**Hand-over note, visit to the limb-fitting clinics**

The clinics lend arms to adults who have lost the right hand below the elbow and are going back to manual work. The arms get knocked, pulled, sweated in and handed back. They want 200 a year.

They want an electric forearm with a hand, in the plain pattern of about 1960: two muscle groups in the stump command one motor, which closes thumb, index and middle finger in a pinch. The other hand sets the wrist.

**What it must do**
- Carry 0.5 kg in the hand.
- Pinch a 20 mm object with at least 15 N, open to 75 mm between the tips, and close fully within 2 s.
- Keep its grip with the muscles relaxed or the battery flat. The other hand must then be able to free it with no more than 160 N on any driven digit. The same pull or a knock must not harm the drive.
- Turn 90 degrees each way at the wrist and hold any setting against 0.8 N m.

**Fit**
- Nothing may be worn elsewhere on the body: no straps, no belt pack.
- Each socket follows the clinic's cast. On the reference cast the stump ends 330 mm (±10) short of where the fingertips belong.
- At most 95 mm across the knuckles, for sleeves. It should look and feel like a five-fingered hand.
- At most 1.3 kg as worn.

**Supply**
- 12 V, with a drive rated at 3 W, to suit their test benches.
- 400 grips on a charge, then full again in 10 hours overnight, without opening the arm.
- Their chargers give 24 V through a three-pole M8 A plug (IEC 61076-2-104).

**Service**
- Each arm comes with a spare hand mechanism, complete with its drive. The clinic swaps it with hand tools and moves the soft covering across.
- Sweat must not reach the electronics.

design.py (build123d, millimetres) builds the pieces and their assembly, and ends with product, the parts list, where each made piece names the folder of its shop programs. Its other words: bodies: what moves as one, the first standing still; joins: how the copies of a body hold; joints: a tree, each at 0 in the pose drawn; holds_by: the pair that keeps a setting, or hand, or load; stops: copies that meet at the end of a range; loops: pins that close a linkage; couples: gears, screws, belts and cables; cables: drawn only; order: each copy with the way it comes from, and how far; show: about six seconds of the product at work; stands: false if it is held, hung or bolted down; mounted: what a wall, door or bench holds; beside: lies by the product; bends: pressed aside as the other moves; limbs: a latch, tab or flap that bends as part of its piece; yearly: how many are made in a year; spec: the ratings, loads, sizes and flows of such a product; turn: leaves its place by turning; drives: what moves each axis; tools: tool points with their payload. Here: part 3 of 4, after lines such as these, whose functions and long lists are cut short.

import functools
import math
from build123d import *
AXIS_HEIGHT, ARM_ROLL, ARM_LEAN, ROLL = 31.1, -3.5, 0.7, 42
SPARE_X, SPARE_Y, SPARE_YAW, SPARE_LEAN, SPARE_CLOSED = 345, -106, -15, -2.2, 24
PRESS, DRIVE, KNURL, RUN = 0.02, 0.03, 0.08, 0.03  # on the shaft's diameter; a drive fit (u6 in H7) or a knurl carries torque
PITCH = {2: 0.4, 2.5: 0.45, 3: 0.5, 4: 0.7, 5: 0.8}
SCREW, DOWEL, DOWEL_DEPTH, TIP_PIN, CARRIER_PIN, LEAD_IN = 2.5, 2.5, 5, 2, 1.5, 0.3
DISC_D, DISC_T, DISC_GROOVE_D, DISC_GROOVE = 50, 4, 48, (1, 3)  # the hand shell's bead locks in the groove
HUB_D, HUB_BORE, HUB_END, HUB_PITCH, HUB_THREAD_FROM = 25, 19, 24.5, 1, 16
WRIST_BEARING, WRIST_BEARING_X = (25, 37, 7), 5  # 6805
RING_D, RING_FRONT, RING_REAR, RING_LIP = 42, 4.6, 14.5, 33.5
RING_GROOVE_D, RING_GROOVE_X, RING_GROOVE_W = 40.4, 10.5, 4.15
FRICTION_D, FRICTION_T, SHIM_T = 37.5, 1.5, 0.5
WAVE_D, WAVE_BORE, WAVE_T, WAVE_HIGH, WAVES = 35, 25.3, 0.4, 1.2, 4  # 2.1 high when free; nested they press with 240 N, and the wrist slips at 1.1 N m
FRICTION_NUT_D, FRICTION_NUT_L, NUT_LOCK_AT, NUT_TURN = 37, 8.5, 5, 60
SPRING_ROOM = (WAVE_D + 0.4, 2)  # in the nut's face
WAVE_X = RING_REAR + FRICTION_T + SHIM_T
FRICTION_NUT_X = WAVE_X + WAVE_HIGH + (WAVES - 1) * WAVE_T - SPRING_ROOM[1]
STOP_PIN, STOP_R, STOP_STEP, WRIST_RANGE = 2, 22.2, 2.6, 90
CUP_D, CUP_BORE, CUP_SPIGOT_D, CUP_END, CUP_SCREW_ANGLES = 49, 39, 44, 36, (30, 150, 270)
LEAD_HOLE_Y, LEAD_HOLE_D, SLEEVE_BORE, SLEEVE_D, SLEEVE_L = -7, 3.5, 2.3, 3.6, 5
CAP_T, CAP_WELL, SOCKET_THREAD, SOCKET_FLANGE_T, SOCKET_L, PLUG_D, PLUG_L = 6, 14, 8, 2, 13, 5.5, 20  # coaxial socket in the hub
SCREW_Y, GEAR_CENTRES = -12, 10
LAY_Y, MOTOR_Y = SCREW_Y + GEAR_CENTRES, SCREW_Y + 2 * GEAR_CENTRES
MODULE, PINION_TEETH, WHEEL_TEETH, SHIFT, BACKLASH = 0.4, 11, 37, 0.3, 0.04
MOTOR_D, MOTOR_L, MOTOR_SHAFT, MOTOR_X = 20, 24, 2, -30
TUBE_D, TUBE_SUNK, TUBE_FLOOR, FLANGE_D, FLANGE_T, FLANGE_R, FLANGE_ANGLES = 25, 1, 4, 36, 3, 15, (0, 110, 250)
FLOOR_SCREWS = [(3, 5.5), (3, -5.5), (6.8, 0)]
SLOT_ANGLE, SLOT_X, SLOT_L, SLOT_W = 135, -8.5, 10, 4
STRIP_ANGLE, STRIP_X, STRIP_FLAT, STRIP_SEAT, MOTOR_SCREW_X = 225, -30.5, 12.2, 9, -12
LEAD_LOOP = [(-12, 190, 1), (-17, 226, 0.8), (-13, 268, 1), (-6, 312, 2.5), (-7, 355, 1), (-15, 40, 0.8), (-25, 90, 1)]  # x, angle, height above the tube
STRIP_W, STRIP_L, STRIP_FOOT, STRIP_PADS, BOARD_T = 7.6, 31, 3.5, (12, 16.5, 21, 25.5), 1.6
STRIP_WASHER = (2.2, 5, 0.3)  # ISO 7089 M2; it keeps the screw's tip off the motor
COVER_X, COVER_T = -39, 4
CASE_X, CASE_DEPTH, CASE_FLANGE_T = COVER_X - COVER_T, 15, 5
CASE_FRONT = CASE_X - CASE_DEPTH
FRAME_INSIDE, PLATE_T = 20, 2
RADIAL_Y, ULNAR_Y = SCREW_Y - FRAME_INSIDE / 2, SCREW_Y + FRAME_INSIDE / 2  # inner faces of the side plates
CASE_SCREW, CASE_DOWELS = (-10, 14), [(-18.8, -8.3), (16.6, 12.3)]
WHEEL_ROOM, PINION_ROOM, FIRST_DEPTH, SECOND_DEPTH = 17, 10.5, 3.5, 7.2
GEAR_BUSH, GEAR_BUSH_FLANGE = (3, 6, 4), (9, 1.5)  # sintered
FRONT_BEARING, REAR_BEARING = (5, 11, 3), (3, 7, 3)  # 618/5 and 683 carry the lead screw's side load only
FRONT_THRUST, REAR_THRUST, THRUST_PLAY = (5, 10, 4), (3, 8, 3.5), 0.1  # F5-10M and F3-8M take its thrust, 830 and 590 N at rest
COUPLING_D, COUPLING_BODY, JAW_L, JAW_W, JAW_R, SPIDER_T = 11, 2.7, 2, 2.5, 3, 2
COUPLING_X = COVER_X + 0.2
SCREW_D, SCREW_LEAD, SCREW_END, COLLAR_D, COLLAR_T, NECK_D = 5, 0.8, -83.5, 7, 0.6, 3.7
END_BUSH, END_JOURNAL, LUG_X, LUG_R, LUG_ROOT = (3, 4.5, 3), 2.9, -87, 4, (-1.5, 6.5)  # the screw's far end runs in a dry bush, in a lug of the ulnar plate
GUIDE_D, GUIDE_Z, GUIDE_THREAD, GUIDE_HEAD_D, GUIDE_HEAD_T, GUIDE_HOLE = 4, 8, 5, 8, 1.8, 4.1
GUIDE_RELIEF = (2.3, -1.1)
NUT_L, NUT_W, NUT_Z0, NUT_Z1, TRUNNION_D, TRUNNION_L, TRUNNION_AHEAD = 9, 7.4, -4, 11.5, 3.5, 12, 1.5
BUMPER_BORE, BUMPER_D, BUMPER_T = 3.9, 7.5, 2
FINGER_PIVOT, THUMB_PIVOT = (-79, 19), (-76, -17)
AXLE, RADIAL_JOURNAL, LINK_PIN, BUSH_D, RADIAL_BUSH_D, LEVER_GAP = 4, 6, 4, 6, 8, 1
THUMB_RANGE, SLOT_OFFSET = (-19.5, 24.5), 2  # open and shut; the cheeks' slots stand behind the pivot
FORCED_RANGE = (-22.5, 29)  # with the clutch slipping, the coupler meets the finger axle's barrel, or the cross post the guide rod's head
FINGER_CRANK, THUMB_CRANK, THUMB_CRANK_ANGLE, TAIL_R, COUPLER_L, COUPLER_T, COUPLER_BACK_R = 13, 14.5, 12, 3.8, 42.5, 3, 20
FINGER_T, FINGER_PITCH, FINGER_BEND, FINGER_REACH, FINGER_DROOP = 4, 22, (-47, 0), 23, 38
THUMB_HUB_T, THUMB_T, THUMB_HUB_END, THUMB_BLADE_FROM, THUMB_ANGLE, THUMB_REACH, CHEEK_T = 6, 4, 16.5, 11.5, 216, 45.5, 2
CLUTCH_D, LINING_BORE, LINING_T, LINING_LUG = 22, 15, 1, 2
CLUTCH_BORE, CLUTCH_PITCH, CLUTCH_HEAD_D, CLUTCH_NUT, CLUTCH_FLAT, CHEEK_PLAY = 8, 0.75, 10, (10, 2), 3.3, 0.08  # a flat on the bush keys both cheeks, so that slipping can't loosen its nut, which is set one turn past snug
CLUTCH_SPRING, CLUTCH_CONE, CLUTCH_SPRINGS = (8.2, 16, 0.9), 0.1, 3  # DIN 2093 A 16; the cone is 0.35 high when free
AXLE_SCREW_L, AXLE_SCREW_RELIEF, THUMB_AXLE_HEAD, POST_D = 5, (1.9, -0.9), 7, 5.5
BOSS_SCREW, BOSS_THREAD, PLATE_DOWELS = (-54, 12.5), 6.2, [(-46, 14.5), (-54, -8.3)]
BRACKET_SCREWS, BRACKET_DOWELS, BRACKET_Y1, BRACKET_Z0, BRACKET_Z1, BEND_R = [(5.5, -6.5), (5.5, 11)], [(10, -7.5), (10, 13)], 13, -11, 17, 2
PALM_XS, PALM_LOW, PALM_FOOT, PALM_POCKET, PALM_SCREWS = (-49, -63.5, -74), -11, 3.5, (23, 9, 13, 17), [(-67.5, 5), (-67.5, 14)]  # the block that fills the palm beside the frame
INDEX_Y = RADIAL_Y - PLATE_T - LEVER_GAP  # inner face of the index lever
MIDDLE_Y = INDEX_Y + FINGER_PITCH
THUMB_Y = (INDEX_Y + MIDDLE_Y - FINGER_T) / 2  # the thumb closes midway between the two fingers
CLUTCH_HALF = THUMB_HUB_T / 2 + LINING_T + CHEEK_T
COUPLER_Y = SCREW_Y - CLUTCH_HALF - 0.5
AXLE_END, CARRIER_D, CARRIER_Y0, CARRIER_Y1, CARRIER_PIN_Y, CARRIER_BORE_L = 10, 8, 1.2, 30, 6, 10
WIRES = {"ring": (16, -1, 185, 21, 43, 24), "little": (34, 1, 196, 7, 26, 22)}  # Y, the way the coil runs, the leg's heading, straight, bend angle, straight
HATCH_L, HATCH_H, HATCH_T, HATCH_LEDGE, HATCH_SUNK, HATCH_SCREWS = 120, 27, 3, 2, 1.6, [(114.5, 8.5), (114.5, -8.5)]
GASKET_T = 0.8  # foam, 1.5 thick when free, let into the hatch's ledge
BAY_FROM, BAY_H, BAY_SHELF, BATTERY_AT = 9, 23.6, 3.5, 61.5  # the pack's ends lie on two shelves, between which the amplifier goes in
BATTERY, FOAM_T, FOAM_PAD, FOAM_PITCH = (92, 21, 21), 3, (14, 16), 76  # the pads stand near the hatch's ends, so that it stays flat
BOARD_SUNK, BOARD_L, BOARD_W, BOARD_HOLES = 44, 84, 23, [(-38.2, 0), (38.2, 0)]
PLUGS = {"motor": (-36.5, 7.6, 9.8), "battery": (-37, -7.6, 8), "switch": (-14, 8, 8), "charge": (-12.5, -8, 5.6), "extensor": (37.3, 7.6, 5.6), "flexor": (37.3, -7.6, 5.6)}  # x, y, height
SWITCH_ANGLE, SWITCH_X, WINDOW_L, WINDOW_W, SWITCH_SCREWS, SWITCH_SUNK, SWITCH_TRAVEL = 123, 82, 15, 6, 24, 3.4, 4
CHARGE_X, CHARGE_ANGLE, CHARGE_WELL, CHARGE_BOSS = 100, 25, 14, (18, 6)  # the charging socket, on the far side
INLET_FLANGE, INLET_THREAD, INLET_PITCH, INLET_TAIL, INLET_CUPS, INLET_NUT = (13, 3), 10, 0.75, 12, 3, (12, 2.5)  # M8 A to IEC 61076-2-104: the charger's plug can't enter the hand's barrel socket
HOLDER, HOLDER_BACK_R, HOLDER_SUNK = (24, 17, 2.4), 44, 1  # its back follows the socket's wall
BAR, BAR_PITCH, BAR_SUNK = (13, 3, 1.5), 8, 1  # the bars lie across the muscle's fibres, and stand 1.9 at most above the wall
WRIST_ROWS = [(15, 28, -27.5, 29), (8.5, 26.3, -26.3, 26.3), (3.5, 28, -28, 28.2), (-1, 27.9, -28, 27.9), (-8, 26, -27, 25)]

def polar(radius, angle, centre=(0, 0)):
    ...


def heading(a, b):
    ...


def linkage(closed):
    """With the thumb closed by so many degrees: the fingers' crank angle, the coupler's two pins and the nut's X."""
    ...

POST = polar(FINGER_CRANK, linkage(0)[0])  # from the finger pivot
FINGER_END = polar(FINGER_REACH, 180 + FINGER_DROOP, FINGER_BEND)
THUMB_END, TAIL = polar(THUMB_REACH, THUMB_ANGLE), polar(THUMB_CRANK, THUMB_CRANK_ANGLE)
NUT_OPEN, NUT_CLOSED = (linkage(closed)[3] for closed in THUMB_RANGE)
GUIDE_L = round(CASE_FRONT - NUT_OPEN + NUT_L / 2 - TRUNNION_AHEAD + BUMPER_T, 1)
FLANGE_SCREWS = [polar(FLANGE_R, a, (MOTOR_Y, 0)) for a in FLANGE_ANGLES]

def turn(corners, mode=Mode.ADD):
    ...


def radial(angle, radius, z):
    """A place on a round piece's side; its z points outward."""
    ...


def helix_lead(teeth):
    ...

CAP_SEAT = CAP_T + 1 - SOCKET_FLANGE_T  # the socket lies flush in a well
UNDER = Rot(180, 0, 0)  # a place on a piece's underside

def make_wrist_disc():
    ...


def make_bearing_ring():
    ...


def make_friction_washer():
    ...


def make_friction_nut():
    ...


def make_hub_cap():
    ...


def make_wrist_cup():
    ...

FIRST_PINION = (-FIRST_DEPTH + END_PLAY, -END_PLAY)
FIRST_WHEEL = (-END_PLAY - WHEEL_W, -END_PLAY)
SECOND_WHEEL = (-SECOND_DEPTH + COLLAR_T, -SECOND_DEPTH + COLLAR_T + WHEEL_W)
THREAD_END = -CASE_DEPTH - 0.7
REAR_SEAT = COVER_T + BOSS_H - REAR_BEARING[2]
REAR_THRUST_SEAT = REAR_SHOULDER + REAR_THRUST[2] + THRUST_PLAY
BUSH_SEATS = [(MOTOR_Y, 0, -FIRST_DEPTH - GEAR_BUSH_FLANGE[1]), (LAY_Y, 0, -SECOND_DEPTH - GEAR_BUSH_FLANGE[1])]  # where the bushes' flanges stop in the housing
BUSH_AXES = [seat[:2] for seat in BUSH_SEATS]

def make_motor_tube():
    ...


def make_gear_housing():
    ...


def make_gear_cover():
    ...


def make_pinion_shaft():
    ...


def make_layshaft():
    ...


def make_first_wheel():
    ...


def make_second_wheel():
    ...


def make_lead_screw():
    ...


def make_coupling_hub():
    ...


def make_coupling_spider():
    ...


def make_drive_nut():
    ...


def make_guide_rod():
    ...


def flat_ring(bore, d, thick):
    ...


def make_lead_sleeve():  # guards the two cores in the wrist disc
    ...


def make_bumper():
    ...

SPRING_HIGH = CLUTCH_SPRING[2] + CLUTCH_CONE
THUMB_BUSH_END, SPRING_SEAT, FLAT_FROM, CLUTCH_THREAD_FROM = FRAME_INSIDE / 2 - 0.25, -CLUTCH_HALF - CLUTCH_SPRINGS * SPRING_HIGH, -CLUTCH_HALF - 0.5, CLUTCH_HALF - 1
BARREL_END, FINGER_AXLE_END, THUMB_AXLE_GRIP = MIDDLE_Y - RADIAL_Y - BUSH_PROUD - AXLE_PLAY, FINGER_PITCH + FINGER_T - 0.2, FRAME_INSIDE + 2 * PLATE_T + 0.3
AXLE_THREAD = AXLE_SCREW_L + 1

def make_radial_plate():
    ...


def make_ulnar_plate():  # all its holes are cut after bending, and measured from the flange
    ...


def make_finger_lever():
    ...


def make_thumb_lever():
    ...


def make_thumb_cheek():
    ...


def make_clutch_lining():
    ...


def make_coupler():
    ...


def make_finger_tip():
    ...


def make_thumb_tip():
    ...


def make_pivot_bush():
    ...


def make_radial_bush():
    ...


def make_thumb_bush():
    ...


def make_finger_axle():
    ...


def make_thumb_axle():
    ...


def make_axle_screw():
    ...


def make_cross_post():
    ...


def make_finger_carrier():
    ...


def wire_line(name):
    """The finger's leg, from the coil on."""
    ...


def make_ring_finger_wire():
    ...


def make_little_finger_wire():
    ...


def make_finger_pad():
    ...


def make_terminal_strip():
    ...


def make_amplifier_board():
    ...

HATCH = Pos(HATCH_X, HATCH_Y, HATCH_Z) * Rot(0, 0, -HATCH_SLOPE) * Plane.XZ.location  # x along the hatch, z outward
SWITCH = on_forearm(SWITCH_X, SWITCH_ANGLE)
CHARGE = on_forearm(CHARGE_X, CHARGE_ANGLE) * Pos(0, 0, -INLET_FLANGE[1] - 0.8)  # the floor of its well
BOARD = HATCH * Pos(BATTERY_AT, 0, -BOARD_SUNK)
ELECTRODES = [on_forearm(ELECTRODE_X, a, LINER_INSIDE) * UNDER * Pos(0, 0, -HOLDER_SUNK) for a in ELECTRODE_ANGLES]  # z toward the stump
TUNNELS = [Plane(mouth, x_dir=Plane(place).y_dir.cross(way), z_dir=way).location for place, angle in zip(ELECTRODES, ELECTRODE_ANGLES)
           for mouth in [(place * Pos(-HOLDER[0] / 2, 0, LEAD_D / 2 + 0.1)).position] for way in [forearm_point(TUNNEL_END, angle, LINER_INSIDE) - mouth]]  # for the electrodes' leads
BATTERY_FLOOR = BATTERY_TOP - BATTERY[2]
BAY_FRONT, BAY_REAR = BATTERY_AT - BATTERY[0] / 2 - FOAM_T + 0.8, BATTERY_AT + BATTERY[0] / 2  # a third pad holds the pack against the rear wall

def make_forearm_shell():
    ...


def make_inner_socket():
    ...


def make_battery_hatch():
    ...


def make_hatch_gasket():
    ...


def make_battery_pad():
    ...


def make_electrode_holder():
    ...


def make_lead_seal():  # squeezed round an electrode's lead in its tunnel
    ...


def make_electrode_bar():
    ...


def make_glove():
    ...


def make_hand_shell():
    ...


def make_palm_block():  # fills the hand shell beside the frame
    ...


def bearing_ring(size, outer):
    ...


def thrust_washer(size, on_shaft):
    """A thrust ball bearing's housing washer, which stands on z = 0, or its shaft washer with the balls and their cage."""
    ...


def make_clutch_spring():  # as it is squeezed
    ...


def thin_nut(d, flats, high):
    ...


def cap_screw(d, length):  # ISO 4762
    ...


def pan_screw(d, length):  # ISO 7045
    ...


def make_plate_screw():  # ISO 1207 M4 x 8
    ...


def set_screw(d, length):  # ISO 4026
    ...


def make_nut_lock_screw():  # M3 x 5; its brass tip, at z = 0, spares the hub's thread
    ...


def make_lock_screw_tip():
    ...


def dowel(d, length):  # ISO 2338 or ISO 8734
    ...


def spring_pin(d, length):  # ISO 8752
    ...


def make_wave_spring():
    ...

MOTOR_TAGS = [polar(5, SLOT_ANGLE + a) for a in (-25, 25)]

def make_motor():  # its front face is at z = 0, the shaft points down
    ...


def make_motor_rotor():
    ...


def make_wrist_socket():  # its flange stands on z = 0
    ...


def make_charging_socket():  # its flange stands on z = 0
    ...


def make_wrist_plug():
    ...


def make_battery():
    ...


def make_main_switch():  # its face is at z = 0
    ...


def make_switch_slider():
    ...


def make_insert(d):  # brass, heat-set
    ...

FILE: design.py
def make_gear_bush():  # sintered bronze; its flange's shoulder is at z = 0
    (bore, d, length), (flange_d, flange_t) = GEAR_BUSH, GEAR_BUSH_FLANGE
    with BuildPart() as bush:
        turn([(bore, flange_t - length, 0.2), (d, flange_t - length, 0.2), (d, 0), (flange_d, 0), (flange_d, flange_t, 0.2), (bore, flange_t, 0.2)])
    return bush.part


# ---- Assembly

def axial(x, y=0, z=0):
    """A place on a shaft that lies along the arm: z toward the elbow."""
    return Pos(x, y, z) * Plane.YZ.location


def beside(spot, y):
    """A place in the linkage: z toward the thumb's side."""
    return Pos(spot[0], y, spot[1]) * Plane.XZ.location


class Hand:
    """The places of a hand's links, with its thumb closed by so many degrees."""

    def __init__(self, place, closed):
        crank, self.post, self.tail, nut_x = linkage(closed)
        self.frame, self.closed, self.flexed = place, closed, crank - linkage(0)[0]
        self.tube = place * axial(COVER_X, MOTOR_Y)
        self.strip = self.tube * radial(STRIP_ANGLE, STRIP_FLAT, STRIP_X - COVER_X) * Rot(0, 0, 90)
        self.nut = place * beside((nut_x, 0), SCREW_Y)
        self.coupler = place * beside(self.post, COUPLER_Y) * Rot(0, 0, heading(self.post, self.tail))
        self.lock = self.axial(FRICTION_NUT_X) * radial(NUT_TURN, (HUB_D - RUN) / 2, NUT_LOCK_AT)
        self.guide = self.axial(CASE_FRONT, SCREW_Y, GUIDE_Z) * UNDER

    def axial(self, x, y=0, z=0):
        return self.frame * axial(x, y, z)

    def beside(self, spot, y):
        return self.frame * beside(spot, y)

    def fingers(self, y, spot=(0, 0)):
        return self.beside(FINGER_PIVOT, y) * Rot(0, 0, self.flexed) * Pos(*spot)

    def thumb(self, y, spot=(0, 0)):
        return self.beside(THUMB_PIVOT, y) * Rot(0, 0, -self.closed) * Pos(*spot)

    def finger_tip(self, y):
        return self.fingers(y - FINGER_T / 2, FINGER_END) * pointing(180 + FINGER_DROOP)

    def thumb_tip(self):
        return self.thumb(THUMB_Y, THUMB_END) * pointing(THUMB_ANGLE)


def pointing(angle):
    return Plane((0, 0, 0), x_dir=(0, 0, 1), z_dir=(*polar(1, angle), 0)).location


def pad_place(name):
    line = wire_line(name)
    return HAND.fingers(WIRES[name][0]) * Plane(line @ 1, z_dir=-(line % 1)).location


ARM = Pos(0, 0, AXIS_HEIGHT) * Rot(0, ARM_LEAN, 0) * Rot(ARM_ROLL, 0, 0)
HAND = Hand(ARM * Rot(-ROLL, 0, 0), 0)
SPARE = Hand(Pos(SPARE_X, SPARE_Y, DISC_D / 2 - 0.05) * Rot(0, 0, SPARE_YAW) * Rot(0, SPARE_LEAN, 0) * Rot(-ROLL, 0, 0), SPARE_CLOSED)
HANDS = [HAND, SPARE]
SOCKET_X = HUB_END - CAP_T + CAP_SEAT
LEVER_YS, CHEEK_YS = (INDEX_Y, MIDDLE_Y), (SCREW_Y - CLUTCH_HALF + CHEEK_T, SCREW_Y + CLUTCH_HALF)
GEAR_BUSHES = [*(axial(CASE_X + floor, y) for y, _, floor in BUSH_SEATS), *(axial(CASE_X + GEAR_BUSH_FLANGE[1], y) * UNDER for y, _ in BUSH_AXES)]
FRONT_THRUST_PLACE, REAR_THRUST_PLACE = axial(CASE_X - SECOND_DEPTH - FRONT_THRUST[2], SCREW_Y), axial(CASE_X + REAR_THRUST_SEAT, SCREW_Y) * UNDER
LINING_YS = (SCREW_Y - THUMB_HUB_T / 2, SCREW_Y + THUMB_HUB_T / 2 + LINING_T)
SPRING_STACK = [Pos(0, 0, SPRING_SEAT + (k + k % 2) * SPRING_HIGH) * Rot(180 * (k % 2), 0, 0) for k in range(CLUTCH_SPRINGS)]  # each faces the other way
PINION_TURN = Rot(0, 0, 180 * (sum(FIRST_PINION) - sum(FIRST_WHEEL)) / helix_lead(PINION_TEETH))
SPIDER_X = COUPLING_X + COUPLING_BODY + 0.1
PIN_ACROSS = Rot(0, 90, 0) * Pos(0, 0, -CARRIER_D / 2)
BATTERY_PLACE = ARM * HATCH * Pos(BATTERY_AT, 0, BATTERY_FLOOR)
END_PAD = ARM * HATCH * Pos(BAY_FRONT, 0, BATTERY_FLOOR + FOAM_PAD[0] / 2 + 2) * Rot(0, 90, 0)
HOLDERS = [ARM * place for place in ELECTRODES]
PALM_SEATS = [HAND.beside(p, ULNAR_Y + PLATE_T + PALM_FOOT) * UNDER for p in PALM_SCREWS]

if __name__ == "__main__":
    def copies(piece, places):
        return [place * piece for place in places]

    def on_hands(piece, places):
        """The piece's copies on each hand; places gives one place or a list."""
        return [p * piece for hand in HANDS for found in [places(hand)] for p in (found if isinstance(found, list) else [found])]

    assembly = Compound(children=[
        ARM * make_forearm_shell(),  # Forearm shell-1
        ARM * make_inner_socket(),  # Inner socket-1
        *copies(make_electrode_holder(), HOLDERS),  # Electrode holder
        *copies(make_electrode_bar(), [p * Pos(k * BAR_PITCH, 0, HOLDER[2] - BAR_SUNK) * Rot(0, 0, 90) for p in HOLDERS for k in (-1, 0, 1)]),  # Electrode bar
        *copies(make_lead_seal(), [ARM * tunnel * Pos(0, 0, 1) for tunnel in TUNNELS]),  # Lead seal
        ARM * BOARD * make_amplifier_board(),  # Amplifier board-1
        *copies(make_insert(SCREW), [ARM * BOARD * Pos(*p) for p in BOARD_HOLES]),  # Board insert
        *copies(pan_screw(SCREW, 6), [ARM * BOARD * Pos(*p, BOARD_T) for p in BOARD_HOLES]),  # Board screw
        ARM * SWITCH * Pos(0, 0, -SWITCH_SUNK) * make_main_switch(),  # Main switch-1
        ARM * SWITCH * Pos(0, 0, -SWITCH_SUNK) * make_switch_slider(),  # Switch slider-1
        *copies(pan_screw(2, 4), [ARM * SWITCH * Pos(side * SWITCH_SCREWS / 2, 0, -1.4) for side in (-1, 1)]),  # Switch screw
        ARM * CHARGE * make_charging_socket(),  # Charging socket-1
        ARM * CHARGE * Pos(0, 0, INLET_FLANGE[1] - CHARGE_BOSS[1]) * UNDER * thin_nut(INLET_THREAD, *INLET_NUT),  # Socket nut-1
        BATTERY_PLACE * make_battery(),  # Battery-1
        *copies(make_battery_pad(), [*(ARM * HATCH * Pos(BATTERY_AT + side * FOAM_PITCH / 2, 0, -HATCH_T - FOAM_T) for side in (-1, 1)), END_PAD]),  # Battery pad
        ARM * HATCH * make_battery_hatch(),  # Battery hatch-1
        ARM * HATCH * Pos(0, 0, -HATCH_T - GASKET_T) * make_hatch_gasket(),  # Hatch gasket-1
        *copies(make_insert(2), [ARM * HATCH * Pos(*p, -HATCH_T - GASKET_T) for p in HATCH_SCREWS]),  # Hatch insert
        *copies(pan_screw(2, 5), [ARM * HATCH * Pos(*p, -HATCH_SUNK) for p in HATCH_SCREWS]),  # Hatch screw
        HAND.axial(0) * make_wrist_cup(),  # Wrist cup-1
        *copies(set_screw(3, 4), [HAND.axial(0) * radial(a, RING_GROOVE_D / 2 + 4, RING_GROOVE_X) for a in CUP_SCREW_ANGLES]),  # Cup screw
        *on_hands(make_wrist_disc(), lambda h: h.axial(0)),  # Wrist disc
        *on_hands(spring_pin(STOP_PIN, 6), lambda h: h.axial(RING_FRONT + STOP_STEP - 6.4, 0, STOP_R)),  # Stop pin
        *on_hands(bearing_ring(WRIST_BEARING, False), lambda h: h.axial(WRIST_BEARING_X)),  # Wrist bearing inner
        *on_hands(bearing_ring(WRIST_BEARING, True), lambda h: h.axial(WRIST_BEARING_X)),  # Wrist bearing outer
        *on_hands(make_bearing_ring(), lambda h: h.axial(0)),  # Bearing ring
        *on_hands(make_friction_washer(), lambda h: h.axial(RING_REAR)),  # Friction washer
        *on_hands(flat_ring(HUB_D + 0.1, WAVE_D, SHIM_T), lambda h: h.axial(RING_REAR + FRICTION_T)),  # Shim ring
        *on_hands(make_wave_spring(), lambda h: [h.axial(WAVE_X + k * WAVE_T) for k in range(WAVES)]),  # Wave spring
        *on_hands(make_friction_nut(), lambda h: h.axial(FRICTION_NUT_X) * Rot(0, 0, NUT_TURN)),  # Friction nut
        *on_hands(make_nut_lock_screw(), lambda h: h.lock),  # Nut lock screw
        *on_hands(make_lock_screw_tip(), lambda h: h.lock),  # Lock screw tip
        *on_hands(make_lead_sleeve(), lambda h: h.axial((DISC_T - SLEEVE_L) / 2, LEAD_HOLE_Y)),  # Lead sleeve
        *on_hands(make_hub_cap(), lambda h: h.axial(HUB_END - CAP_T)),  # Hub cap
        *on_hands(make_wrist_socket(), lambda h: h.axial(SOCKET_X)),  # Wrist socket
        HAND.axial(SOCKET_X + SOCKET_FLANGE_T) * make_wrist_plug(),  # Wrist plug-1
        *on_hands(make_motor_tube(), lambda h: h.tube),  # Motor tube
        *on_hands(cap_screw(SCREW, 6), lambda h: [h.axial(DISC_T, *p) for p in FLOOR_SCREWS]),  # Disc screw
        *on_hands(make_motor(), lambda h: h.axial(MOTOR_X, MOTOR_Y)),  # Motor
        *on_hands(make_motor_rotor(), lambda h: h.axial(MOTOR_X, MOTOR_Y)),  # Motor rotor
        *on_hands(set_screw(SCREW, 3), lambda h: h.tube * radial(STRIP_ANGLE, MOTOR_D / 2 + 3, MOTOR_SCREW_X - COVER_X)),  # Motor screw
        *on_hands(make_terminal_strip(), lambda h: h.strip),  # Terminal strip
        *on_hands(flat_ring(*STRIP_WASHER), lambda h: h.strip * Pos(0, 0, BOARD_T)),  # Strip washer
        *on_hands(pan_screw(2, 4), lambda h: h.strip * Pos(0, 0, BOARD_T + STRIP_WASHER[2])),  # Strip screw
        *on_hands(make_coupling_hub(), lambda h: [h.axial(COUPLING_X, MOTOR_Y), h.axial(2 * SPIDER_X + SPIDER_T - COUPLING_X, MOTOR_Y) * Rot(180, 0, 90)]),  # Coupling hub
        *on_hands(make_coupling_spider(), lambda h: h.axial(SPIDER_X, MOTOR_Y)),  # Coupling spider
        *on_hands(make_gear_housing(), lambda h: h.axial(CASE_X)),  # Gear housing
        *on_hands(make_gear_cover(), lambda h: h.axial(CASE_X)),  # Gear cover
        *on_hands(dowel(DOWEL, 8), lambda h: [h.axial(COVER_X - 8.2, *p) for p in CASE_DOWELS]),  # Cover dowel
        *on_hands(cap_screw(SCREW, 12), lambda h: [h.axial(COVER_X + FLANGE_T, *p) for p in FLANGE_SCREWS]),  # Flange screw
        *on_hands(cap_screw(SCREW, 8), lambda h: h.axial(COVER_X, *CASE_SCREW)),  # Cover screw
        *on_hands(make_gear_bush(), lambda h: [h.frame * p for p in GEAR_BUSHES]),  # Gear bush
        *on_hands(bearing_ring(FRONT_BEARING, False), lambda h: h.axial(CASE_FRONT, SCREW_Y)),  # Front bearing inner
        *on_hands(bearing_ring(FRONT_BEARING, True), lambda h: h.axial(CASE_FRONT, SCREW_Y)),  # Front bearing outer
        *on_hands(bearing_ring(REAR_BEARING, False), lambda h: h.axial(CASE_X + REAR_SEAT, SCREW_Y)),  # Rear bearing inner
        *on_hands(bearing_ring(REAR_BEARING, True), lambda h: h.axial(CASE_X + REAR_SEAT, SCREW_Y)),  # Rear bearing outer
        *on_hands(thrust_washer(FRONT_THRUST, True), lambda h: h.frame * FRONT_THRUST_PLACE),  # Front thrust race
        *on_hands(thrust_washer(FRONT_THRUST, False), lambda h: h.frame * FRONT_THRUST_PLACE),  # Front thrust seat
        *on_hands(thrust_washer(REAR_THRUST, True), lambda h: h.frame * REAR_THRUST_PLACE),  # Rear thrust race
        *on_hands(thrust_washer(REAR_THRUST, False), lambda h: h.frame * REAR_THRUST_PLACE),  # Rear thrust seat
        *on_hands(make_pinion_shaft(), lambda h: h.axial(CASE_X, MOTOR_Y) * PINION_TURN),  # Pinion shaft

        *on_hands(make_layshaft(), lambda h: h.axial(CASE_X, LAY_Y)),  # Layshaft
        *on_hands(make_first_wheel(), lambda h: h.axial(CASE_X + FIRST_WHEEL[0], LAY_Y)),  # First wheel
        *on_hands(make_second_wheel(), lambda h: h.axial(CASE_X + SECOND_WHEEL[0], SCREW_Y)),  # Second wheel
        *on_hands(make_lead_screw(), lambda h: h.axial(CASE_X, SCREW_Y)),  # Lead screw
        *on_hands(make_drive_nut(), lambda h: h.nut),  # Drive nut
        *on_hands(make_guide_rod(), lambda h: h.guide),  # Guide rod
        *on_hands(make_bumper(), lambda h: [h.guide, h.guide * Pos(0, 0, GUIDE_L - BUMPER_T)]),  # Bumper
        *on_hands(make_radial_plate(), lambda h: h.beside((0, 0), RADIAL_Y)),  # Radial plate
        *on_hands(dowel(DOWEL, 6), lambda h: [h.beside(p, RADIAL_Y + 4.2) for p in PLATE_DOWELS]),  # Plate dowel
        *on_hands(flat_ring(4.3, 12, 1), lambda h: h.beside(BOSS_SCREW, RADIAL_Y - PLATE_T)),  # Plate washer
        *on_hands(make_plate_screw(), lambda h: h.beside(BOSS_SCREW, RADIAL_Y - PLATE_T - 1) * Rot(0, 0, 35)),  # Plate screw
        *on_hands(make_ulnar_plate(), lambda h: h.beside((0, 0), ULNAR_Y + PLATE_T)),  # Ulnar plate
        *on_hands(cap_screw(SCREW, 6), lambda h: [h.axial(CASE_FRONT - PLATE_T, *p) * UNDER for p in BRACKET_SCREWS]),  # Bracket screw
        *on_hands(dowel(DOWEL, 6), lambda h: [h.axial(CASE_FRONT - 1.8, *p) for p in BRACKET_DOWELS]),  # Bracket dowel
        *on_hands(make_pivot_bush(), lambda h: h.beside(FINGER_PIVOT, ULNAR_Y + PLATE_T)),  # Pivot bush
        *on_hands(flat_ring(*END_BUSH), lambda h: h.axial(LUG_X, SCREW_Y)),  # End bush
        *on_hands(make_radial_bush(), lambda h: h.beside(FINGER_PIVOT, RADIAL_Y)),  # Radial bush
        *on_hands(make_finger_lever(), lambda h: [h.fingers(y) for y in LEVER_YS]),  # Finger lever
        *on_hands(make_finger_tip(), lambda h: [h.finger_tip(y) for y in LEVER_YS]),  # Finger tip
        *on_hands(make_cross_post(), lambda h: h.fingers(MIDDLE_Y, POST)),  # Cross post
        *on_hands(make_finger_axle(), lambda h: h.fingers(MIDDLE_Y)),  # Finger axle
        *on_hands(make_coupler(), lambda h: h.coupler),  # Coupler
        *on_hands(make_thumb_lever(), lambda h: h.thumb(SCREW_Y)),  # Thumb lever
        *on_hands(make_thumb_cheek(), lambda h: [h.thumb(y) for y in CHEEK_YS]),  # Thumb cheek
        *on_hands(make_thumb_bush(), lambda h: h.thumb(SCREW_Y)),  # Thumb bush
        *on_hands(make_clutch_lining(), lambda h: [h.thumb(y) for y in LINING_YS]),  # Clutch lining
        *on_hands(make_clutch_spring(), lambda h: [h.thumb(SCREW_Y) * p for p in SPRING_STACK]),  # Clutch spring
        *on_hands(thin_nut(CLUTCH_BORE, *CLUTCH_NUT), lambda h: h.thumb(SCREW_Y - CLUTCH_HALF)),  # Clutch nut
        *on_hands(dowel(LINK_PIN, 12), lambda h: h.thumb(COUPLER_Y - COUPLER_T - 0.1, TAIL) * UNDER),  # Coupler pin
        *on_hands(make_thumb_tip(), lambda h: h.thumb_tip()),  # Thumb tip
        *on_hands(spring_pin(TIP_PIN, 10), lambda h: [*[h.fingers(y - FINGER_T / 2 + 5, FINGER_END) for y in LEVER_YS], h.thumb(THUMB_Y + 5, THUMB_END)]),  # Tip pin
        *on_hands(make_thumb_axle(), lambda h: h.beside(THUMB_PIVOT, ULNAR_Y + PLATE_T) * UNDER),  # Thumb axle
        *on_hands(make_axle_screw(), lambda h: [h.fingers(INDEX_Y - FINGER_T) * Rot(0, 0, 20), h.beside(THUMB_PIVOT, ULNAR_Y + PLATE_T - THUMB_AXLE_GRIP) * Rot(0, 0, -10)]),  # Axle screw
        HAND.frame * make_palm_block(),  # Palm block-1
        *copies(cap_screw(SCREW, 6), PALM_SEATS),  # Palm screw
        HAND.fingers(CARRIER_Y0) * UNDER * make_finger_carrier(),  # Finger carrier-1
        HAND.fingers(CARRIER_PIN_Y) * PIN_ACROSS * spring_pin(CARRIER_PIN, CARRIER_D),  # Carrier pin-1
        HAND.fingers(WIRES["ring"][0]) * make_ring_finger_wire(),  # Ring finger wire-1
        HAND.fingers(WIRES["little"][0]) * make_little_finger_wire(),  # Little finger wire-1
        *copies(make_finger_pad(), [pad_place(name) for name in WIRES]),  # Finger pad
        HAND.frame * make_hand_shell(),  # Hand shell-1
        HAND.frame * make_glove(),  # Glove-1
    ])


# ---- Product

def at(place, *spot):
    return list((place * Pos(*spot or (0, 0, 0))).position)


def way(place, *direction):
    return [b - a for a, b in zip(at(place), at(place, *direction))]


def made(name, material, finish, **more):
    return {name: {"folder": name.lower().replace(" ", "_"), "material": material, "finish": finish, **more}}


def bought(names, what, finish="zinc steel", **more):
    return {name: {"bought": what, "finish": finish, **more} for name in names.split(", ")}


def thread(male, d, pitch, start, end):
    return {"male": male, "d": d, "pitch": pitch, "from": list(start), "to": list(end)}


SKIN, SHELL_COLOUR, BROWN, BRONZED = "#b8854f plastic", "#b9854f paint", "#5a463a paint", "#6b543c paint"
ALUMINIUM, STEEL, FREE_CUTTING, STAINLESS, BRONZE, BRASS = "aluminium 6061-T6", "steel C45", "free-cutting steel 11SMnPb30", "stainless steel 303", "phosphor bronze", "brass C360"
SPRING_WIRE = "stainless spring steel 301"
MOTOR_NAME = "brushed DC motor 20 x 24, 12 V 2.9 W, 8000 rpm free, 14 mN m and 1 A stalled, knurled shaft"
SWITCH_NAME = "panel slide switch SPDT 30 V 3 A, ears 24 mm M2"
SOCKET_NAME = "DC barrel socket 5.5 x 2.1, insulated, M8 x 1, 24 V 3 A"
INLET_NAME = "circular connector M8 A, 3 pins, panel, front mount, 60 V, 3 A"
LOCK_SCREW_NAME = "set screw with brass tip M3 x 5, socket 1.5"
PIECES = {
    **made("Forearm shell", "PA12", SHELL_COLOUR), **made("Inner socket", "PA12", "#8a6a30 plastic"), **made("Battery hatch", ALUMINIUM, SHELL_COLOUR), **made("Hatch gasket", "foam", "dark grey foam"),
    **made("Electrode holder", "PA12", "#77706a plastic"), **made("Electrode bar", "brass C260", "silver"), **made("Battery pad", "foam", "dark grey foam"),
    **made("Amplifier board", "FR4", "green"), **made("Terminal strip", "FR4", "#d8d6bc plastic"),
    **made("Wrist cup", ALUMINIUM, "aluminium"), **made("Bearing ring", STAINLESS, "dark steel"), **made("Friction washer", "phenolic laminate", "#5a3a22 plastic"),
    **made("Wrist disc", FREE_CUTTING, BRONZED, threads=[thread(True, HUB_D, HUB_PITCH, (0, 0, HUB_THREAD_FROM), (0, 0, HUB_END))]),
    **made("Friction nut", BRASS, "nickel", threads=[thread(False, HUB_D, HUB_PITCH, (0, 0, SPRING_ROOM[1]), (0, 0, FRICTION_NUT_L))]),
    **made("Hub cap", ALUMINIUM, "aluminium", threads=[thread(False, SOCKET_THREAD, 1, (0, 0, 0), (0, 0, CAP_SEAT))]),
    **made("Motor tube", BRASS, BRONZED), **made("Gear cover", ALUMINIUM, "#4a3c34 paint"),
    **made("Gear housing", ALUMINIUM, "#38343a paint", threads=[thread(False, 3, PITCH[3], (SCREW_Y, GUIDE_Z, -CASE_DEPTH), (SCREW_Y, GUIDE_Z, -SECOND_DEPTH))]),
    **made("Coupling hub", BRASS, "brass"), **made("Coupling spider", "rubber NBR", "black rubber"), **made("Bumper", "rubber NBR", "black rubber"),
    **made("Pinion shaft", "alloy steel 42CrMo4", "steel"), **made("Layshaft", "alloy steel 42CrMo4", "steel"),
    **made("First wheel", "phenolic laminate", "#7a4a22 plastic"), **made("Second wheel", STEEL, "steel"),
    **made("Lead screw", "alloy steel 42CrMo4", "blackened steel", threads=[thread(True, SCREW_D, SCREW_LEAD, (0, 0, SCREW_END - CASE_X), (0, 0, THREAD_END))]),
    **made("Drive nut", BRONZE, "bronze", threads=[thread(False, SCREW_D, SCREW_LEAD, (-NUT_L / 2, 0, 0), (NUT_L / 2, 0, 0))]),
    **made("Guide rod", "alloy steel 42CrMo4", "blackened steel", threads=[thread(True, 3, PITCH[3], (0, 0, -GUIDE_THREAD), (0, 0, GUIDE_RELIEF[1]))]),
    **made("Radial plate", "mild steel S235", BROWN), **made("Ulnar plate", "mild steel S235", BROWN), **made("Finger lever", STEEL, BROWN),
    **made("Thumb lever", "aluminium 7075-T6", BROWN), **made("Thumb cheek", "alloy steel 42CrMo4", "#54463c phosphated steel"), **made("Coupler", "stainless steel 304", "stainless steel"),
    **made("Finger tip", ALUMINIUM, "aluminium"), **made("Thumb tip", ALUMINIUM, "aluminium"), **made("Pivot bush", BRONZE, "bronze"), **made("Clutch lining", "phenolic laminate", "#5a3a22 plastic"),
    **made("Thumb bush", BRONZE, "bronze", threads=[thread(True, CLUTCH_BORE, CLUTCH_PITCH, (0, 0, CLUTCH_THREAD_FROM), (0, 0, THUMB_BUSH_END))]),
    **made("Finger axle", "stainless steel 420", "stainless steel", threads=[thread(False, SCREW, PITCH[SCREW], (0, 0, FINGER_AXLE_END), (0, 0, FINGER_AXLE_END - AXLE_THREAD))]),
    **made("Thumb axle", "stainless steel 420", "stainless steel", threads=[thread(False, SCREW, PITCH[SCREW], (0, 0, -THUMB_AXLE_GRIP), (0, 0, AXLE_THREAD - THUMB_AXLE_GRIP))]),
    **made("Cross post", "alloy steel 42CrMo4", "brass"),
    **made("Finger carrier", ALUMINIUM, "aluminium"),
    **made("Ring finger wire", SPRING_WIRE, "stainless steel", flexible=True), **made("Little finger wire", SPRING_WIRE, "stainless steel", flexible=True),
    **made("Axle screw", STAINLESS, "stainless steel", threads=[thread(True, SCREW, PITCH[SCREW], (0, 0, -AXLE_SCREW_L), (0, 0, AXLE_SCREW_RELIEF[1]))]),
    **made("Radial bush", BRONZE, "bronze"), **made("Palm block", "PA12", "#d8d2c4 plastic"),
    **made("Lead sleeve", "silicone", "dark grey rubber"), **made("Lead seal", "silicone", "dark grey rubber"), **made("Finger pad", "silicone", "#d9c7a8 rubber"),
    **made("Hand shell", "silicone", "#a87848 rubber"), **made("Glove", "silicone", SKIN),
    **bought("Motor", MOTOR_NAME, material="steel", grams=26), **bought("Motor rotor", MOTOR_NAME, "copper", material="steel", grams=12),
    **bought("Battery", "NiMH battery pack 12 V 0.3 Ah, ten 2/3 AAA cells, with resettable fuse, pull tab, lead and plug", "#2f5d8a plastic", material="nickel metal hydride cells", grams=85),
    **bought("Main switch", SWITCH_NAME, material="zinc steel", grams=3, threads=[thread(False, 2, PITCH[2], (x, 0, 0), (x, 0, -1.2)) for x in (-SWITCH_SCREWS / 2, SWITCH_SCREWS / 2)]),
    **bought("Wrist socket", SOCKET_NAME, "nickel", material="brass", grams=3, threads=[thread(True, SOCKET_THREAD, 1, (0, 0, 0), (0, 0, -8))]),
    **bought("Charging socket", INLET_NAME, "nickel", material="brass", grams=6, threads=[thread(True, INLET_THREAD, INLET_PITCH, (0, 0, 0), (0, 0, -INLET_TAIL))]),
    **bought("Socket nut", "thin panel nut M10x0.75, hexagon 12, 2.5 thick, brass", "nickel", material="brass", grams=1, threads=[thread(False, INLET_THREAD, INLET_PITCH, (0, 0, 0), (0, 0, INLET_NUT[1]))]),
    **bought("Wrist plug", "DC barrel plug 5.5 x 2.1, 24 V 3 A", "black plastic", material="brass and PVC", grams=3),
    **bought("Switch slider", SWITCH_NAME, "black plastic", material="acetal (POM)", grams=0.2),
    **bought("Wrist bearing inner, Wrist bearing outer", "BEARING 6805", "steel"), **bought("Rear bearing inner, Rear bearing outer", "BEARING 683", "steel"),
    **bought("Front bearing inner, Front bearing outer", "deep groove ball bearing 618/5, 5 x 11 x 3", "steel", material="bearing steel", grams=0.6),
    **bought("Front thrust race, Front thrust seat", "thrust ball bearing F5-10M, 5 x 10 x 4, C0 830 N", "steel", material="bearing steel", grams=0.6),
    **bought("Rear thrust race, Rear thrust seat", "thrust ball bearing F3-8M, 3 x 8 x 3.5, C0 590 N", "steel", material="bearing steel", grams=0.45),
    **bought("Gear bush", "flanged sintered bush 3 x 6 x 4, flange 9 x 1.5", "bronze", material="sintered bronze SINT-A50, oil-soaked", grams=0.91),
    **bought("End bush", "wrapped composite bush 3 x 4.5 x 3", "tin-plated steel", material="mild steel strip with sintered bronze and PTFE lining", grams=0.2),
    **bought("Clutch spring", "disc spring DIN 2093 A, 16 x 8.2 x 0.9, 1010 N", "blackened steel", material="spring steel 51CrV4", grams=1.05),
    **bought("Clutch nut", "thin panel nut M8x0.75, hexagon 10, 2 thick, brass", "nickel", material="brass", grams=0.69, threads=[thread(False, CLUTCH_BORE, CLUTCH_PITCH, (0, 0, 0), (0, 0, CLUTCH_NUT[1]))]),
    **bought("Wave spring", "wave spring washer 25 x 35 x 0.4, for 25 mm shaft, 60 N", "bright steel", material="spring steel", grams=1.442, flexible=True),
    **bought("Shim ring", "shim ring 25 x 35 x 0.5, steel, DIN 988", "steel", material="steel strip, cold rolled", grams=1.85),
    **bought("Plate screw", "slotted cheese head screw ISO 1207 M4 x 8, 4.8", material="steel", grams=1.3, threads=[thread(True, 4, PITCH[4], (0, 0, 0), (0, 0, -8))]),
    **bought("Plate washer", "large or penny washer ISO7093 M4, 12 x 1, zinc steel", material="mild steel", grams=0.77),
    **bought("Board insert", "INSERT M2.5x4", "brass"), **bought("Hatch insert", "INSERT M2x4", "brass"),
    **bought("Board screw", "ISO7045 M2.5x6"), **bought("Strip screw", "ISO7045 M2x4"), **bought("Strip washer", "ISO7089 M2"),
    **bought("Switch screw", "ISO7045 M2x4", "dark steel"), **bought("Hatch screw", "ISO7045 M2x5", "dark steel"),
    **bought("Disc screw, Bracket screw, Palm screw", "ISO4762 M2.5x6", "blackened steel"), **bought("Cover screw", "ISO4762 M2.5x8", "blackened steel"), **bought("Flange screw", "ISO4762 M2.5x12", "blackened steel"),
    **bought("Motor screw", "ISO4026 M2.5x3"), **bought("Cup screw", "ISO4026 M3x4"),
    **bought("Nut lock screw", LOCK_SCREW_NAME, "black steel", material="steel, 45H", grams=0.15, threads=[thread(True, 3, PITCH[3], (0, 0, 0.7), (0, 0, 5))]),
    **bought("Lock screw tip", LOCK_SCREW_NAME, "brass", material="brass", grams=0.02),
    **bought("Plate dowel, Bracket dowel", "ISO2338 2.5x6", "steel"), **bought("Cover dowel", "ISO2338 2.5x8", "steel"),
    **bought("Tip pin", "slotted spring pin ISO 8752 2 x 10, heavy duty, 2.82 kN", "oiled spring steel", material="spring steel", grams=0.146, flexible=True),
    **bought("Carrier pin", "slotted spring pin ISO 8752 1.5 x 8, heavy duty, 1.58 kN", "oiled spring steel", material="spring steel", grams=0.066, flexible=True),
    **bought("Stop pin", "slotted spring pin ISO 8752 2 x 6, heavy duty, 2.82 kN", "oiled spring steel", material="spring steel", grams=0.088, flexible=True),
    **bought("Coupler pin", "hardened dowel pin 4 m6 x 12, steel, ISO 8734", "ground steel", material="hardened steel, 60 HRC", grams=1.18),
}
PER_HAND = {"Wave spring": WAVES, "Disc screw": 3, "Coupling hub": 2, "Cover dowel": 2, "Flange screw": 3, "Gear bush": 4, "Bumper": 2, "Plate dowel": 2, "Bracket screw": 2, "Bracket dowel": 2,
            "Axle screw": 2, "Clutch spring": CLUTCH_SPRINGS, "Clutch lining": 2, "Finger lever": 2, "Finger tip": 2, "Thumb cheek": 2, "Tip pin": 3}


def named(number, names):
    """The copies on hand 0 or 1. "Bumper" is all its bumpers, "Bumper-2" its second."""
    found = []
    for name, _, which in (n.partition("-") for n in names.split(", ")):
        count = PER_HAND.get(name, 1)
        found += [f"{name}-{number * count + k}" for k in ([int(which)] if which else range(1, count + 1))]
    return found


def cable(body, d, finish, points, first, last):
    """A cable through the points, which leaves and arrives in the given directions."""
    ways = [first, *(list((Vector(b) - Vector(p)).normalized() + (Vector(p) - Vector(a)).normalized()) for a, p, b in zip(points, points[1:], points[2:])), last]
    return {"d": d, "finish": finish, "through": [[body, list(p), w] for p, w in zip(points, ways)]}


def hand_leads(hand, body):
    """Two cores from the wrist socket and two from the motor run once round the motor tube to the terminal strip."""
    leads, on_tube = [], lambda x, angle, r: at(hand.tube, *polar(TUBE_D / 2 + r, angle), x - COVER_X)
    for from_socket, side, pad in zip((True, False, False, True), (-1, -1, 1, 1), STRIP_PADS):
        if from_socket:
            start = [at(hand.frame, SOCKET_X - SOCKET_L + 1.5, -1, 2 * side), *(at(hand.frame, x, LEAD_HOLE_Y, 0.55 * side) for x in (DISC_T + 2, DISC_T / 2, -2))]
        else:
            start = [at(hand.axial(MOTOR_X + MOTOR_L + 1, MOTOR_Y), *MOTOR_TAGS[side < 0], 0), on_tube(-5.2, SLOT_ANGLE - 4 * side, -2), on_tube(-7, SLOT_ANGLE + 10 - 4 * side, 2.4)]
        loop = [on_tube(x + 0.7 * side, angle, r + 1.1 * from_socket) for x, angle, r in LEAD_LOOP]
        end = [at(hand.strip, pad, 0, z) for z in (-3, 0)]
        leads.append(cable(body, 0.9, "#cfc8a8 plastic", start + loop + end, way(hand.frame, -0.2, -1, 0) if from_socket else way(hand.tube, *polar(1, SLOT_ANGLE), 0), way(hand.strip, 0, 0, 1)))
    return leads


def to_board(name, d, finish, start, first, loop, side=0):
    """A cable in the forearm that ends in one of the amplifier's plugs, from above or below; side picks the pin. Its loop lets it be plugged in with the board outside the bay."""
    x, y, high = PLUGS[name]
    plug = [(x + side, math.copysign(BOARD_W / 2 + 4, y), BOARD_T + high + 4.5), (x + side, y + math.copysign(2, y), BOARD_T + high + 4.5), (x + side, y, BOARD_T + high)]
    return cable("forearm", d, finish, [*start, *(at(ARM * BOARD, u + side, v, w) for u, v, w in loop), *(at(ARM * BOARD, *p) for p in plug)], first, way(ARM * BOARD, 0, 0, -1))


def mechanism(number, tag, frame):
    """Bodies, joins, joints, leads and the order of assembly of one hand; frame names the body that its gear housing belongs to."""
    hand, these = HANDS[number], functools.partial(named, number)
    X, Y, Z = (way(hand.frame, *v) for v in ((1, 0, 0), (0, 1, 0), (0, 0, 1)))
    back = lambda v: [-c for c in v]
    put = lambda names, side=None, travel=20, **more: {"put": [f"@{tag}{names[1:]}"] if names[0] == "@" else these(names), **({"from": side, "travel": travel} if side else {}), **more}
    group = lambda name, *steps: {"group": tag + name, "steps": list(steps)}
    hinge = lambda name, on, place, axis, **more: {"name": tag + name, "type": "hinge", "on": on, "moves": tag + name, "at": at(place), "axis": axis, **more}
    fingers = [linkage(end)[0] - linkage(hand.closed)[0] for end in THUMB_RANGE]
    nut = [x - linkage(hand.closed)[3] for x in (NUT_OPEN, NUT_CLOSED)]
    slip, unslipped = [end - hand.closed for end in FORCED_RANGE], {tag + "release": 0}
    bodies = {
        "hand": "Gear housing, Wrist disc, Stop pin, Wrist bearing inner, Friction washer, Shim ring, Wave spring, Friction nut, Nut lock screw, Lock screw tip, Lead sleeve, Hub cap, Wrist socket, Motor tube, "
                "Disc screw, Motor, Motor screw, Terminal strip, Strip washer, Strip screw, Gear cover, Cover dowel, Flange screw, Cover screw, Gear bush, Front bearing outer, Rear bearing outer, Front thrust seat, "
                "Rear thrust seat, Guide rod, Bumper, Radial plate, Plate dowel, Plate washer, Plate screw, Ulnar plate, Bracket dowel, Bracket screw, Pivot bush, End bush, Radial bush, Thumb axle, Axle screw-2",
        "fingers": "Finger lever, Finger tip, Tip pin-1, Tip pin-2, Cross post, Finger axle, Axle screw-1",
        "thumb": "Thumb cheek, Thumb bush, Clutch spring, Clutch nut", "release": "Thumb lever, Clutch lining, Coupler pin, Thumb tip, Tip pin-3",
        "coupler": "Coupler", "nut": "Drive nut", "screw": "Lead screw, Second wheel, Front bearing inner, Rear bearing inner, Front thrust race, Rear thrust race",
        "layshaft": "Layshaft, First wheel", "rotor": "Motor rotor, Coupling hub, Coupling spider, Pinion shaft"}
    pressed = [("Stop pin, Lead sleeve, Wrist bearing inner, Hub cap", "Wrist disc"), ("Wrist bearing outer", "Bearing ring"),
               ("Cover dowel, Plate dowel, Bracket dowel, Gear bush-1, Gear bush-2, Front bearing outer", "Gear housing"), ("Gear bush-3, Gear bush-4, Rear bearing outer", "Gear cover"),
               ("Second wheel, Front bearing inner, Rear bearing inner, Front thrust race, Rear thrust race", "Lead screw"), ("First wheel", "Layshaft"),
               ("Coupling hub-1", "Pinion shaft"), ("Coupling hub-2", "Motor rotor"), ("Radial bush", "Radial plate"), ("Pivot bush, End bush", "Ulnar plate"), ("Bumper", "Guide rod"),
               ("Tip pin-1", "Finger lever-1, Finger tip-1"), ("Cross post, Finger axle, Tip pin-2", "Finger lever-2"), ("Tip pin-2", "Finger tip-2"),
               ("Tip pin-3", "Thumb lever, Thumb tip"), ("Coupler pin", "Thumb lever")]
    turned_in = lambda y, hand_of_helix: {"lead": hand_of_helix * helix_lead(PINION_TEETH), "at": at(hand.axial(CASE_X, y))}
    outward = lambda place: way(place, 0, 0, 1)
    finger = lambda k: group(f"finger {k}", put(f"Finger lever-{k}"), put(f"Finger tip-{k}", outward(hand.finger_tip(0)), 12), put(f"Tip pin-{k}", back(Y)))
    return {
        "bodies": {frame if body == "hand" else tag + body: these(names) for body, names in bodies.items()},
        "cables": hand_leads(hand, frame),
        "joins": [[a, b, "press"] for parts, seats in pressed for a in these(parts) for b in these(seats)] + [[lining, *these("Thumb lever"), "glue"] for lining in these("Clutch lining")],
        "joints": [hinge("fingers", frame, hand.fingers(SCREW_Y), back(Y), range=fingers, after=unslipped),
                   hinge("thumb", frame, hand.thumb(SCREW_Y), Y, range=[end - hand.closed for end in THUMB_RANGE], after=unslipped),
                   hinge("release", tag + "thumb", hand.thumb(SCREW_Y), Y, range=slip, after={tag + "thumb": 0}, holds_by=these("Thumb cheek-2, Clutch lining-2")),
                   hinge("coupler", tag + "fingers", hand.coupler * Pos(0, 0, COUPLER_T / 2), Y),
                   {"name": tag + "nut", "type": "slide", "on": frame, "moves": tag + "nut", "at": at(hand.nut), "axis": X, "range": nut, "after": unslipped},
                   hinge("screw", frame, hand.axial(CASE_FRONT, SCREW_Y), X), hinge("layshaft", frame, hand.axial(CASE_X, LAY_Y), X), hinge("rotor", frame, hand.axial(CASE_X, MOTOR_Y), X)],
        "stops": [{"joint": tag + "nut", "at": end, "between": these(f"Drive nut, Bumper-{k}")} for end, k in zip(nut, (2, 1))]
                 + [{"joint": tag + "release", "at": end, "between": these(pair)} for end, pair in zip(slip, ("Coupler, Finger axle", "Cross post, Guide rod"))],
        "loops": [{"between": [tag + "release", tag + "coupler"], "at": at(hand.coupler, COUPLER_L, 0, COUPLER_T / 2), "axis": Y},
                  {"between": [tag + "thumb", tag + "nut"], "type": "slot", "at": at(hand.nut), "axis": Y, "along": way(hand.thumb(0), 0, 1, 0)}],
        "couples": [{"follows": tag + "screw", "drive": tag + "nut", "ratio": -360 / SCREW_LEAD, "between": these("Lead screw, Drive nut")},
                    {"follows": tag + "layshaft", "drive": tag + "screw", "ratio": -WHEEL_TEETH / PINION_TEETH, "between": these("Layshaft, Second wheel")},
                    {"follows": tag + "rotor", "drive": tag + "layshaft", "ratio": -WHEEL_TEETH / PINION_TEETH, "between": these("Pinion shaft, First wheel")}],
        "drives": [{"joint": tag + "fingers", "by": these("Motor, Motor rotor"), "rated": 2.6, "peak": 2.9, "speed": 34, "brake": True}],
        "order": [  # the guide rod, the clutch's nut and the screws of gearbox, frame, axles and wrist disc go in with thread locker
            group("lead screw", put("Lead screw"), put("Second wheel", X), put("Front thrust race, Front thrust seat", back(X), 40)),
            group("layshaft", put("Layshaft"), put("First wheel", X)),
            group("cover", put("Gear cover"), put("Gear bush-3, Gear bush-4", back(X)), put("Rear bearing inner, Rear bearing outer", X)),
            group("motor", put("Motor, Motor rotor"), put("Coupling hub-2", back(X))),
            group("motor tube", put("Motor tube"), put("@motor", back(X), 45), put("Motor screw", outward(hand.strip))),
            group("thumb lever", put("Thumb lever"), put("Coupler pin", back(Y)), put("Clutch lining-1", back(Y)), put("Clutch lining-2", Y),
                  put("Thumb tip", outward(hand.thumb_tip()), 12), put("Tip pin-3", back(Y))),
            group("thumb", put("Thumb bush"), *[put(f"Clutch spring-{k + 1}", back(Y), 25) for k in range(CLUTCH_SPRINGS)],
                  put("Thumb cheek-2", back(Y), 25), put("@thumb lever", back(Y), 25), put("Thumb cheek-1", back(Y)), put("Clutch nut", back(Y))),
            group("ulnar plate", put("Ulnar plate"), put("Pivot bush", back(Y)), put("End bush", back(X))),
            group("radial plate", put("Radial plate"), put("Radial bush", back(Y))),
            finger(1), finger(2),
            group("middle finger", put("@finger 2"), put("Cross post", back(Y)), put("Finger axle", back(Y), 25)),
            group("bearing ring", put("Bearing ring"), put("Wrist bearing inner, Wrist bearing outer", back(X))),
            group("wrist disc", put("Wrist disc"), put("Stop pin, Lead sleeve", back(X))),
            group("hub cap", put("Hub cap"), put("Wrist socket", X)),
            group("mechanism",
                  put("Gear housing"), put("Gear bush-1, Gear bush-2", X), put("Front bearing inner, Front bearing outer", back(X)), put("Cover dowel", X), put("Plate dowel", back(Y)), put("Bracket dowel", back(X)),
                  put("@lead screw", X, 45), put("@layshaft", X, 14, **turned_in(LAY_Y, -1)), put("Pinion shaft", X, 10, **turned_in(MOTOR_Y, 1)),
                  put("Rear thrust race, Rear thrust seat", X), put("@cover", X), put("Cover screw", X),
                  put("Coupling hub-1", X), put("Coupling spider", X), put("@motor tube", X), put("Flange screw", X, 55),
                  *[put(name, outward(hand.strip)) for name in ("Terminal strip", "Strip washer", "Strip screw")],
                  put("Drive nut", back(X), 30), put("Bumper", Z), put("Guide rod", back(X), 40),
                  put("@ulnar plate", back(X), 35), put("Bracket screw", back(X), 35), put("@thumb", way(hand.thumb(0), 0, -1, 0), 35),
                  put("Thumb axle", Y, 32),
                  put("@middle finger", back(Y), 45, **({"turn": {"at": at(hand.fingers(0)), "axis": Y, "angle": hand.flexed}} if hand.closed else {})),
                  put("Coupler", back(Y)), put("@radial plate", back(Y)), put("Plate washer", back(Y)), put("Plate screw", back(Y)), put("@finger 1", back(Y)), put("Axle screw", back(Y)),
                  put("@wrist disc", X), put("Disc screw", X, 35), put("@bearing ring", X, 30), put("Friction washer", X), put("Shim ring", X),
                  *[put(f"Wave spring-{k + 1}", X) for k in range(WAVES)], put("Friction nut", X), put("Nut lock screw, Lock screw tip", outward(hand.lock)), put("@hub cap", X))],
    }


def numbered(name, count):
    return [f"{name}-{k + 1}" for k in range(count)]


def step(names, place=None, direction=(0, 0, 1), travel=20):
    return {"put": names if isinstance(names, list) else [names], **({"from": way(place, *direction), "travel": travel} if place else {})}


def limb(name, piece, box, pivot, axis, travel):
    return {"name": name, "of": piece, "box": box, "at": at(pivot), "axis": axis, "range": travel}


FITTED, BARE = mechanism(0, "", "hand"), mechanism(1, "spare ", "forearm")
BOTH = {key: FITTED[key] + BARE[key] for key in FITTED if key != "bodies"}
SWITCH_TAGS, CHARGE_TAGS = ARM * SWITCH * Pos(0, 0, -SWITCH_SUNK - 10), ARM * CHARGE * Pos(0, 0, -INLET_TAIL - INLET_CUPS)
MOTOR_COIL = [(SOCKET_X + SOCKET_FLANGE_T + PLUG_L, 0, 0), (54, 5, 3), (57, 10, 12), (58, 2, 19), (59, -10, 15), (60, -15, 2), (61, -9, -11), (63, 3, -14), (66, 13, -6), (68, 14, 7), (71, 6, 16)]
MOTOR_LEAD = to_board("motor", 2.2, "grey plastic", [at(ARM, *p) for p in MOTOR_COIL], way(ARM, 1, 0, 0), [(-46, 19, 11)])
MOTOR_LEAD["through"][0][0] = "hand"  # its coil takes up the wrist's turn, and lets the hand be drawn out far enough to pull the plug
ELECTRODE_LOOPS = {"extensor": [(42, 36, -20), (18, 34, -12), (4, 30, 0), (8, 25, 11), (24, 22, 12)], "flexor": [(56, -15, 21), (42, -18, 10), (20, -17, 3), (4, -17, 6), (8, -17, 13), (24, -18, 13)]}
FINGER_JOINT, THUMB_JOINT = FITTED["joints"][:2]
SOFT = {"glove": "Glove-1", "shell": "Hand shell-1"}
WEB_Z = (-10, 2)  # the fold between thumb and index follows neither: it lies on the ulnar plate's lug
product = {
    "name": "Myoelectric forearm prosthesis with pinch hand",
    "yearly": 200,
    "pieces": PIECES,
    "bodies": {**BARE["bodies"], **FITTED["bodies"], "forearm": ["Forearm shell-1"], "switch": ["Switch slider-1"],
               "hand": FITTED["bodies"]["hand"] + ["Wrist plug-1", "Palm block-1", *numbered("Palm screw", 2), *SOFT.values()],
               "fingers": FITTED["bodies"]["fingers"] + ["Finger carrier-1", "Carrier pin-1", "Ring finger wire-1", "Little finger wire-1", *numbered("Finger pad", 2)]},
    "joins": BOTH["joins"] + [["Wrist plug-1", "Wrist socket-1", "press"], ["Wrist cup-1", "Forearm shell-1", "glue"], ["Inner socket-1", "Forearm shell-1", "glue"],
                                *[[pad, "Battery hatch-1", "glue"] for pad in numbered("Battery pad", 2)], ["Battery pad-3", "Forearm shell-1", "glue"], ["Hatch gasket-1", "Forearm shell-1", "glue"],
                                *[[seal, "Inner socket-1", "press"] for seal in numbered("Lead seal", 2)], ["Hand shell-1", "Wrist disc-1", "snap"],
                                *[[holder, "Inner socket-1", "glue"] for holder in numbered("Electrode holder", 2)],
                                *[[bar, f"Electrode holder-{k // 3 + 1}", "glue"] for k, bar in enumerate(numbered("Electrode bar", 6))],
                                *[[insert, "Forearm shell-1", "press"] for insert in numbered("Board insert", 2) + numbered("Hatch insert", 2)],
                                ["Carrier pin-1", "Finger carrier-1", "press"], ["Carrier pin-1", "Finger axle-1", "press"],
                                *[join for k, wire in enumerate(("Ring finger wire-1", "Little finger wire-1")) for join in ([wire, "Finger carrier-1", "glue"], [f"Finger pad-{k + 1}", wire, "press"])]],
    "joints": [{"name": "wrist", "type": "hinge", "on": "forearm", "moves": "hand", "at": at(ARM, RING_GROOVE_X, 0, 0), "axis": way(ARM, 1, 0, 0), "range": [-WRIST_RANGE, WRIST_RANGE],
                "holds_by": ["Friction washer-1", "Bearing ring-1"]},
               {"name": "switch", "type": "slide", "on": "forearm", "moves": "switch", "at": at(ARM * SWITCH, 0, 0, -SWITCH_SUNK), "axis": way(ARM * SWITCH, 1, 0, 0), "range": [-SWITCH_TRAVEL - 0.2, 0],
                "holds_by": ["Switch slider-1", "Main switch-1"]},
               *BOTH["joints"]],
    "stops": BOTH["stops"] + [{"joint": "wrist", "at": side * WRIST_RANGE, "between": ["Stop pin-1", "Wrist cup-1"]} for side in (-1, 1)],
    "limbs": [*[limb(f"{layer} web", SOFT[layer], [[-97, -45, WEB_Z[0]], [root, 6, WEB_Z[1]]], HAND.beside((root, WEB_Z[0]), SCREW_Y), THUMB_JOINT["axis"], [-4, 0])
                for layer, root in (("glove", THUMB_PIVOT[0]), ("shell", LUG_X + 1))],
              *[limb(f"{layer} thumb", SOFT[layer], [[-132, -45, -65], [THUMB_PIVOT[0] - ahead, 6, WEB_Z[0]]], HAND.thumb(SCREW_Y), THUMB_JOINT["axis"], list(FORCED_RANGE))
                for layer, ahead in (("glove", 0), ("shell", 7))],
              *[limb(f"{layer} fingers", SOFT[layer], [[-170, -45, -19], [FINGER_PIVOT[0] - ahead, 50, 40]], HAND.fingers(0), FINGER_JOINT["axis"], FINGER_JOINT["range"])
                for layer, ahead in (("glove", 0), ("shell", 7))],
              limb("cuff", "Glove-1", [[WRIST_ROWS[1][0], -50, -50], [70, 50, 50]], HAND.axial(WRIST_ROWS[1][0]), way(ARM, 1, 0, 0), [-WRIST_RANGE, WRIST_RANGE])],
    "loops": BOTH["loops"] + [*[{"between": pair, "at": at(tip), "axis": way(tip, 0, 0, 1)} for body, digit, tip in (("fingers", "fingers", HAND.finger_tip(MIDDLE_Y)), ("release", "thumb", HAND.thumb_tip()))
                                for pair in ([body, f"shell {digit}"], [f"shell {digit}", f"glove {digit}"])],
                              {"between": ["forearm", "cuff"], "at": at(ARM * HATCH, 2, 0, 0), "axis": way(ARM, 1, 0, 0)}],
    "bends": [[soft, lever] for soft in SOFT.values() for lever in ("Finger lever-1", "Finger lever-2", "Thumb lever-1", "Ring finger wire-1", "Little finger wire-1")]
             + [[f"{layer} {digit}", hard] for layer in SOFT for digit in ("thumb", "fingers") for hard in ("Thumb lever-1", "Coupler-1", "Lead screw-1")]  # the skins fold against these as the hand shuts
             + [[f"{layer} web", f"{other} {digit}"] for layer, other in (("glove", "shell"), ("shell", "glove")) for digit in ("thumb", "fingers")],
    "couples": BOTH["couples"],
    "drives": BOTH["drives"],
    "tools": [{"on": "Finger tip-2", "at": at(HAND.finger_tip(MIDDLE_Y)), "payload_kg": 0.5}],
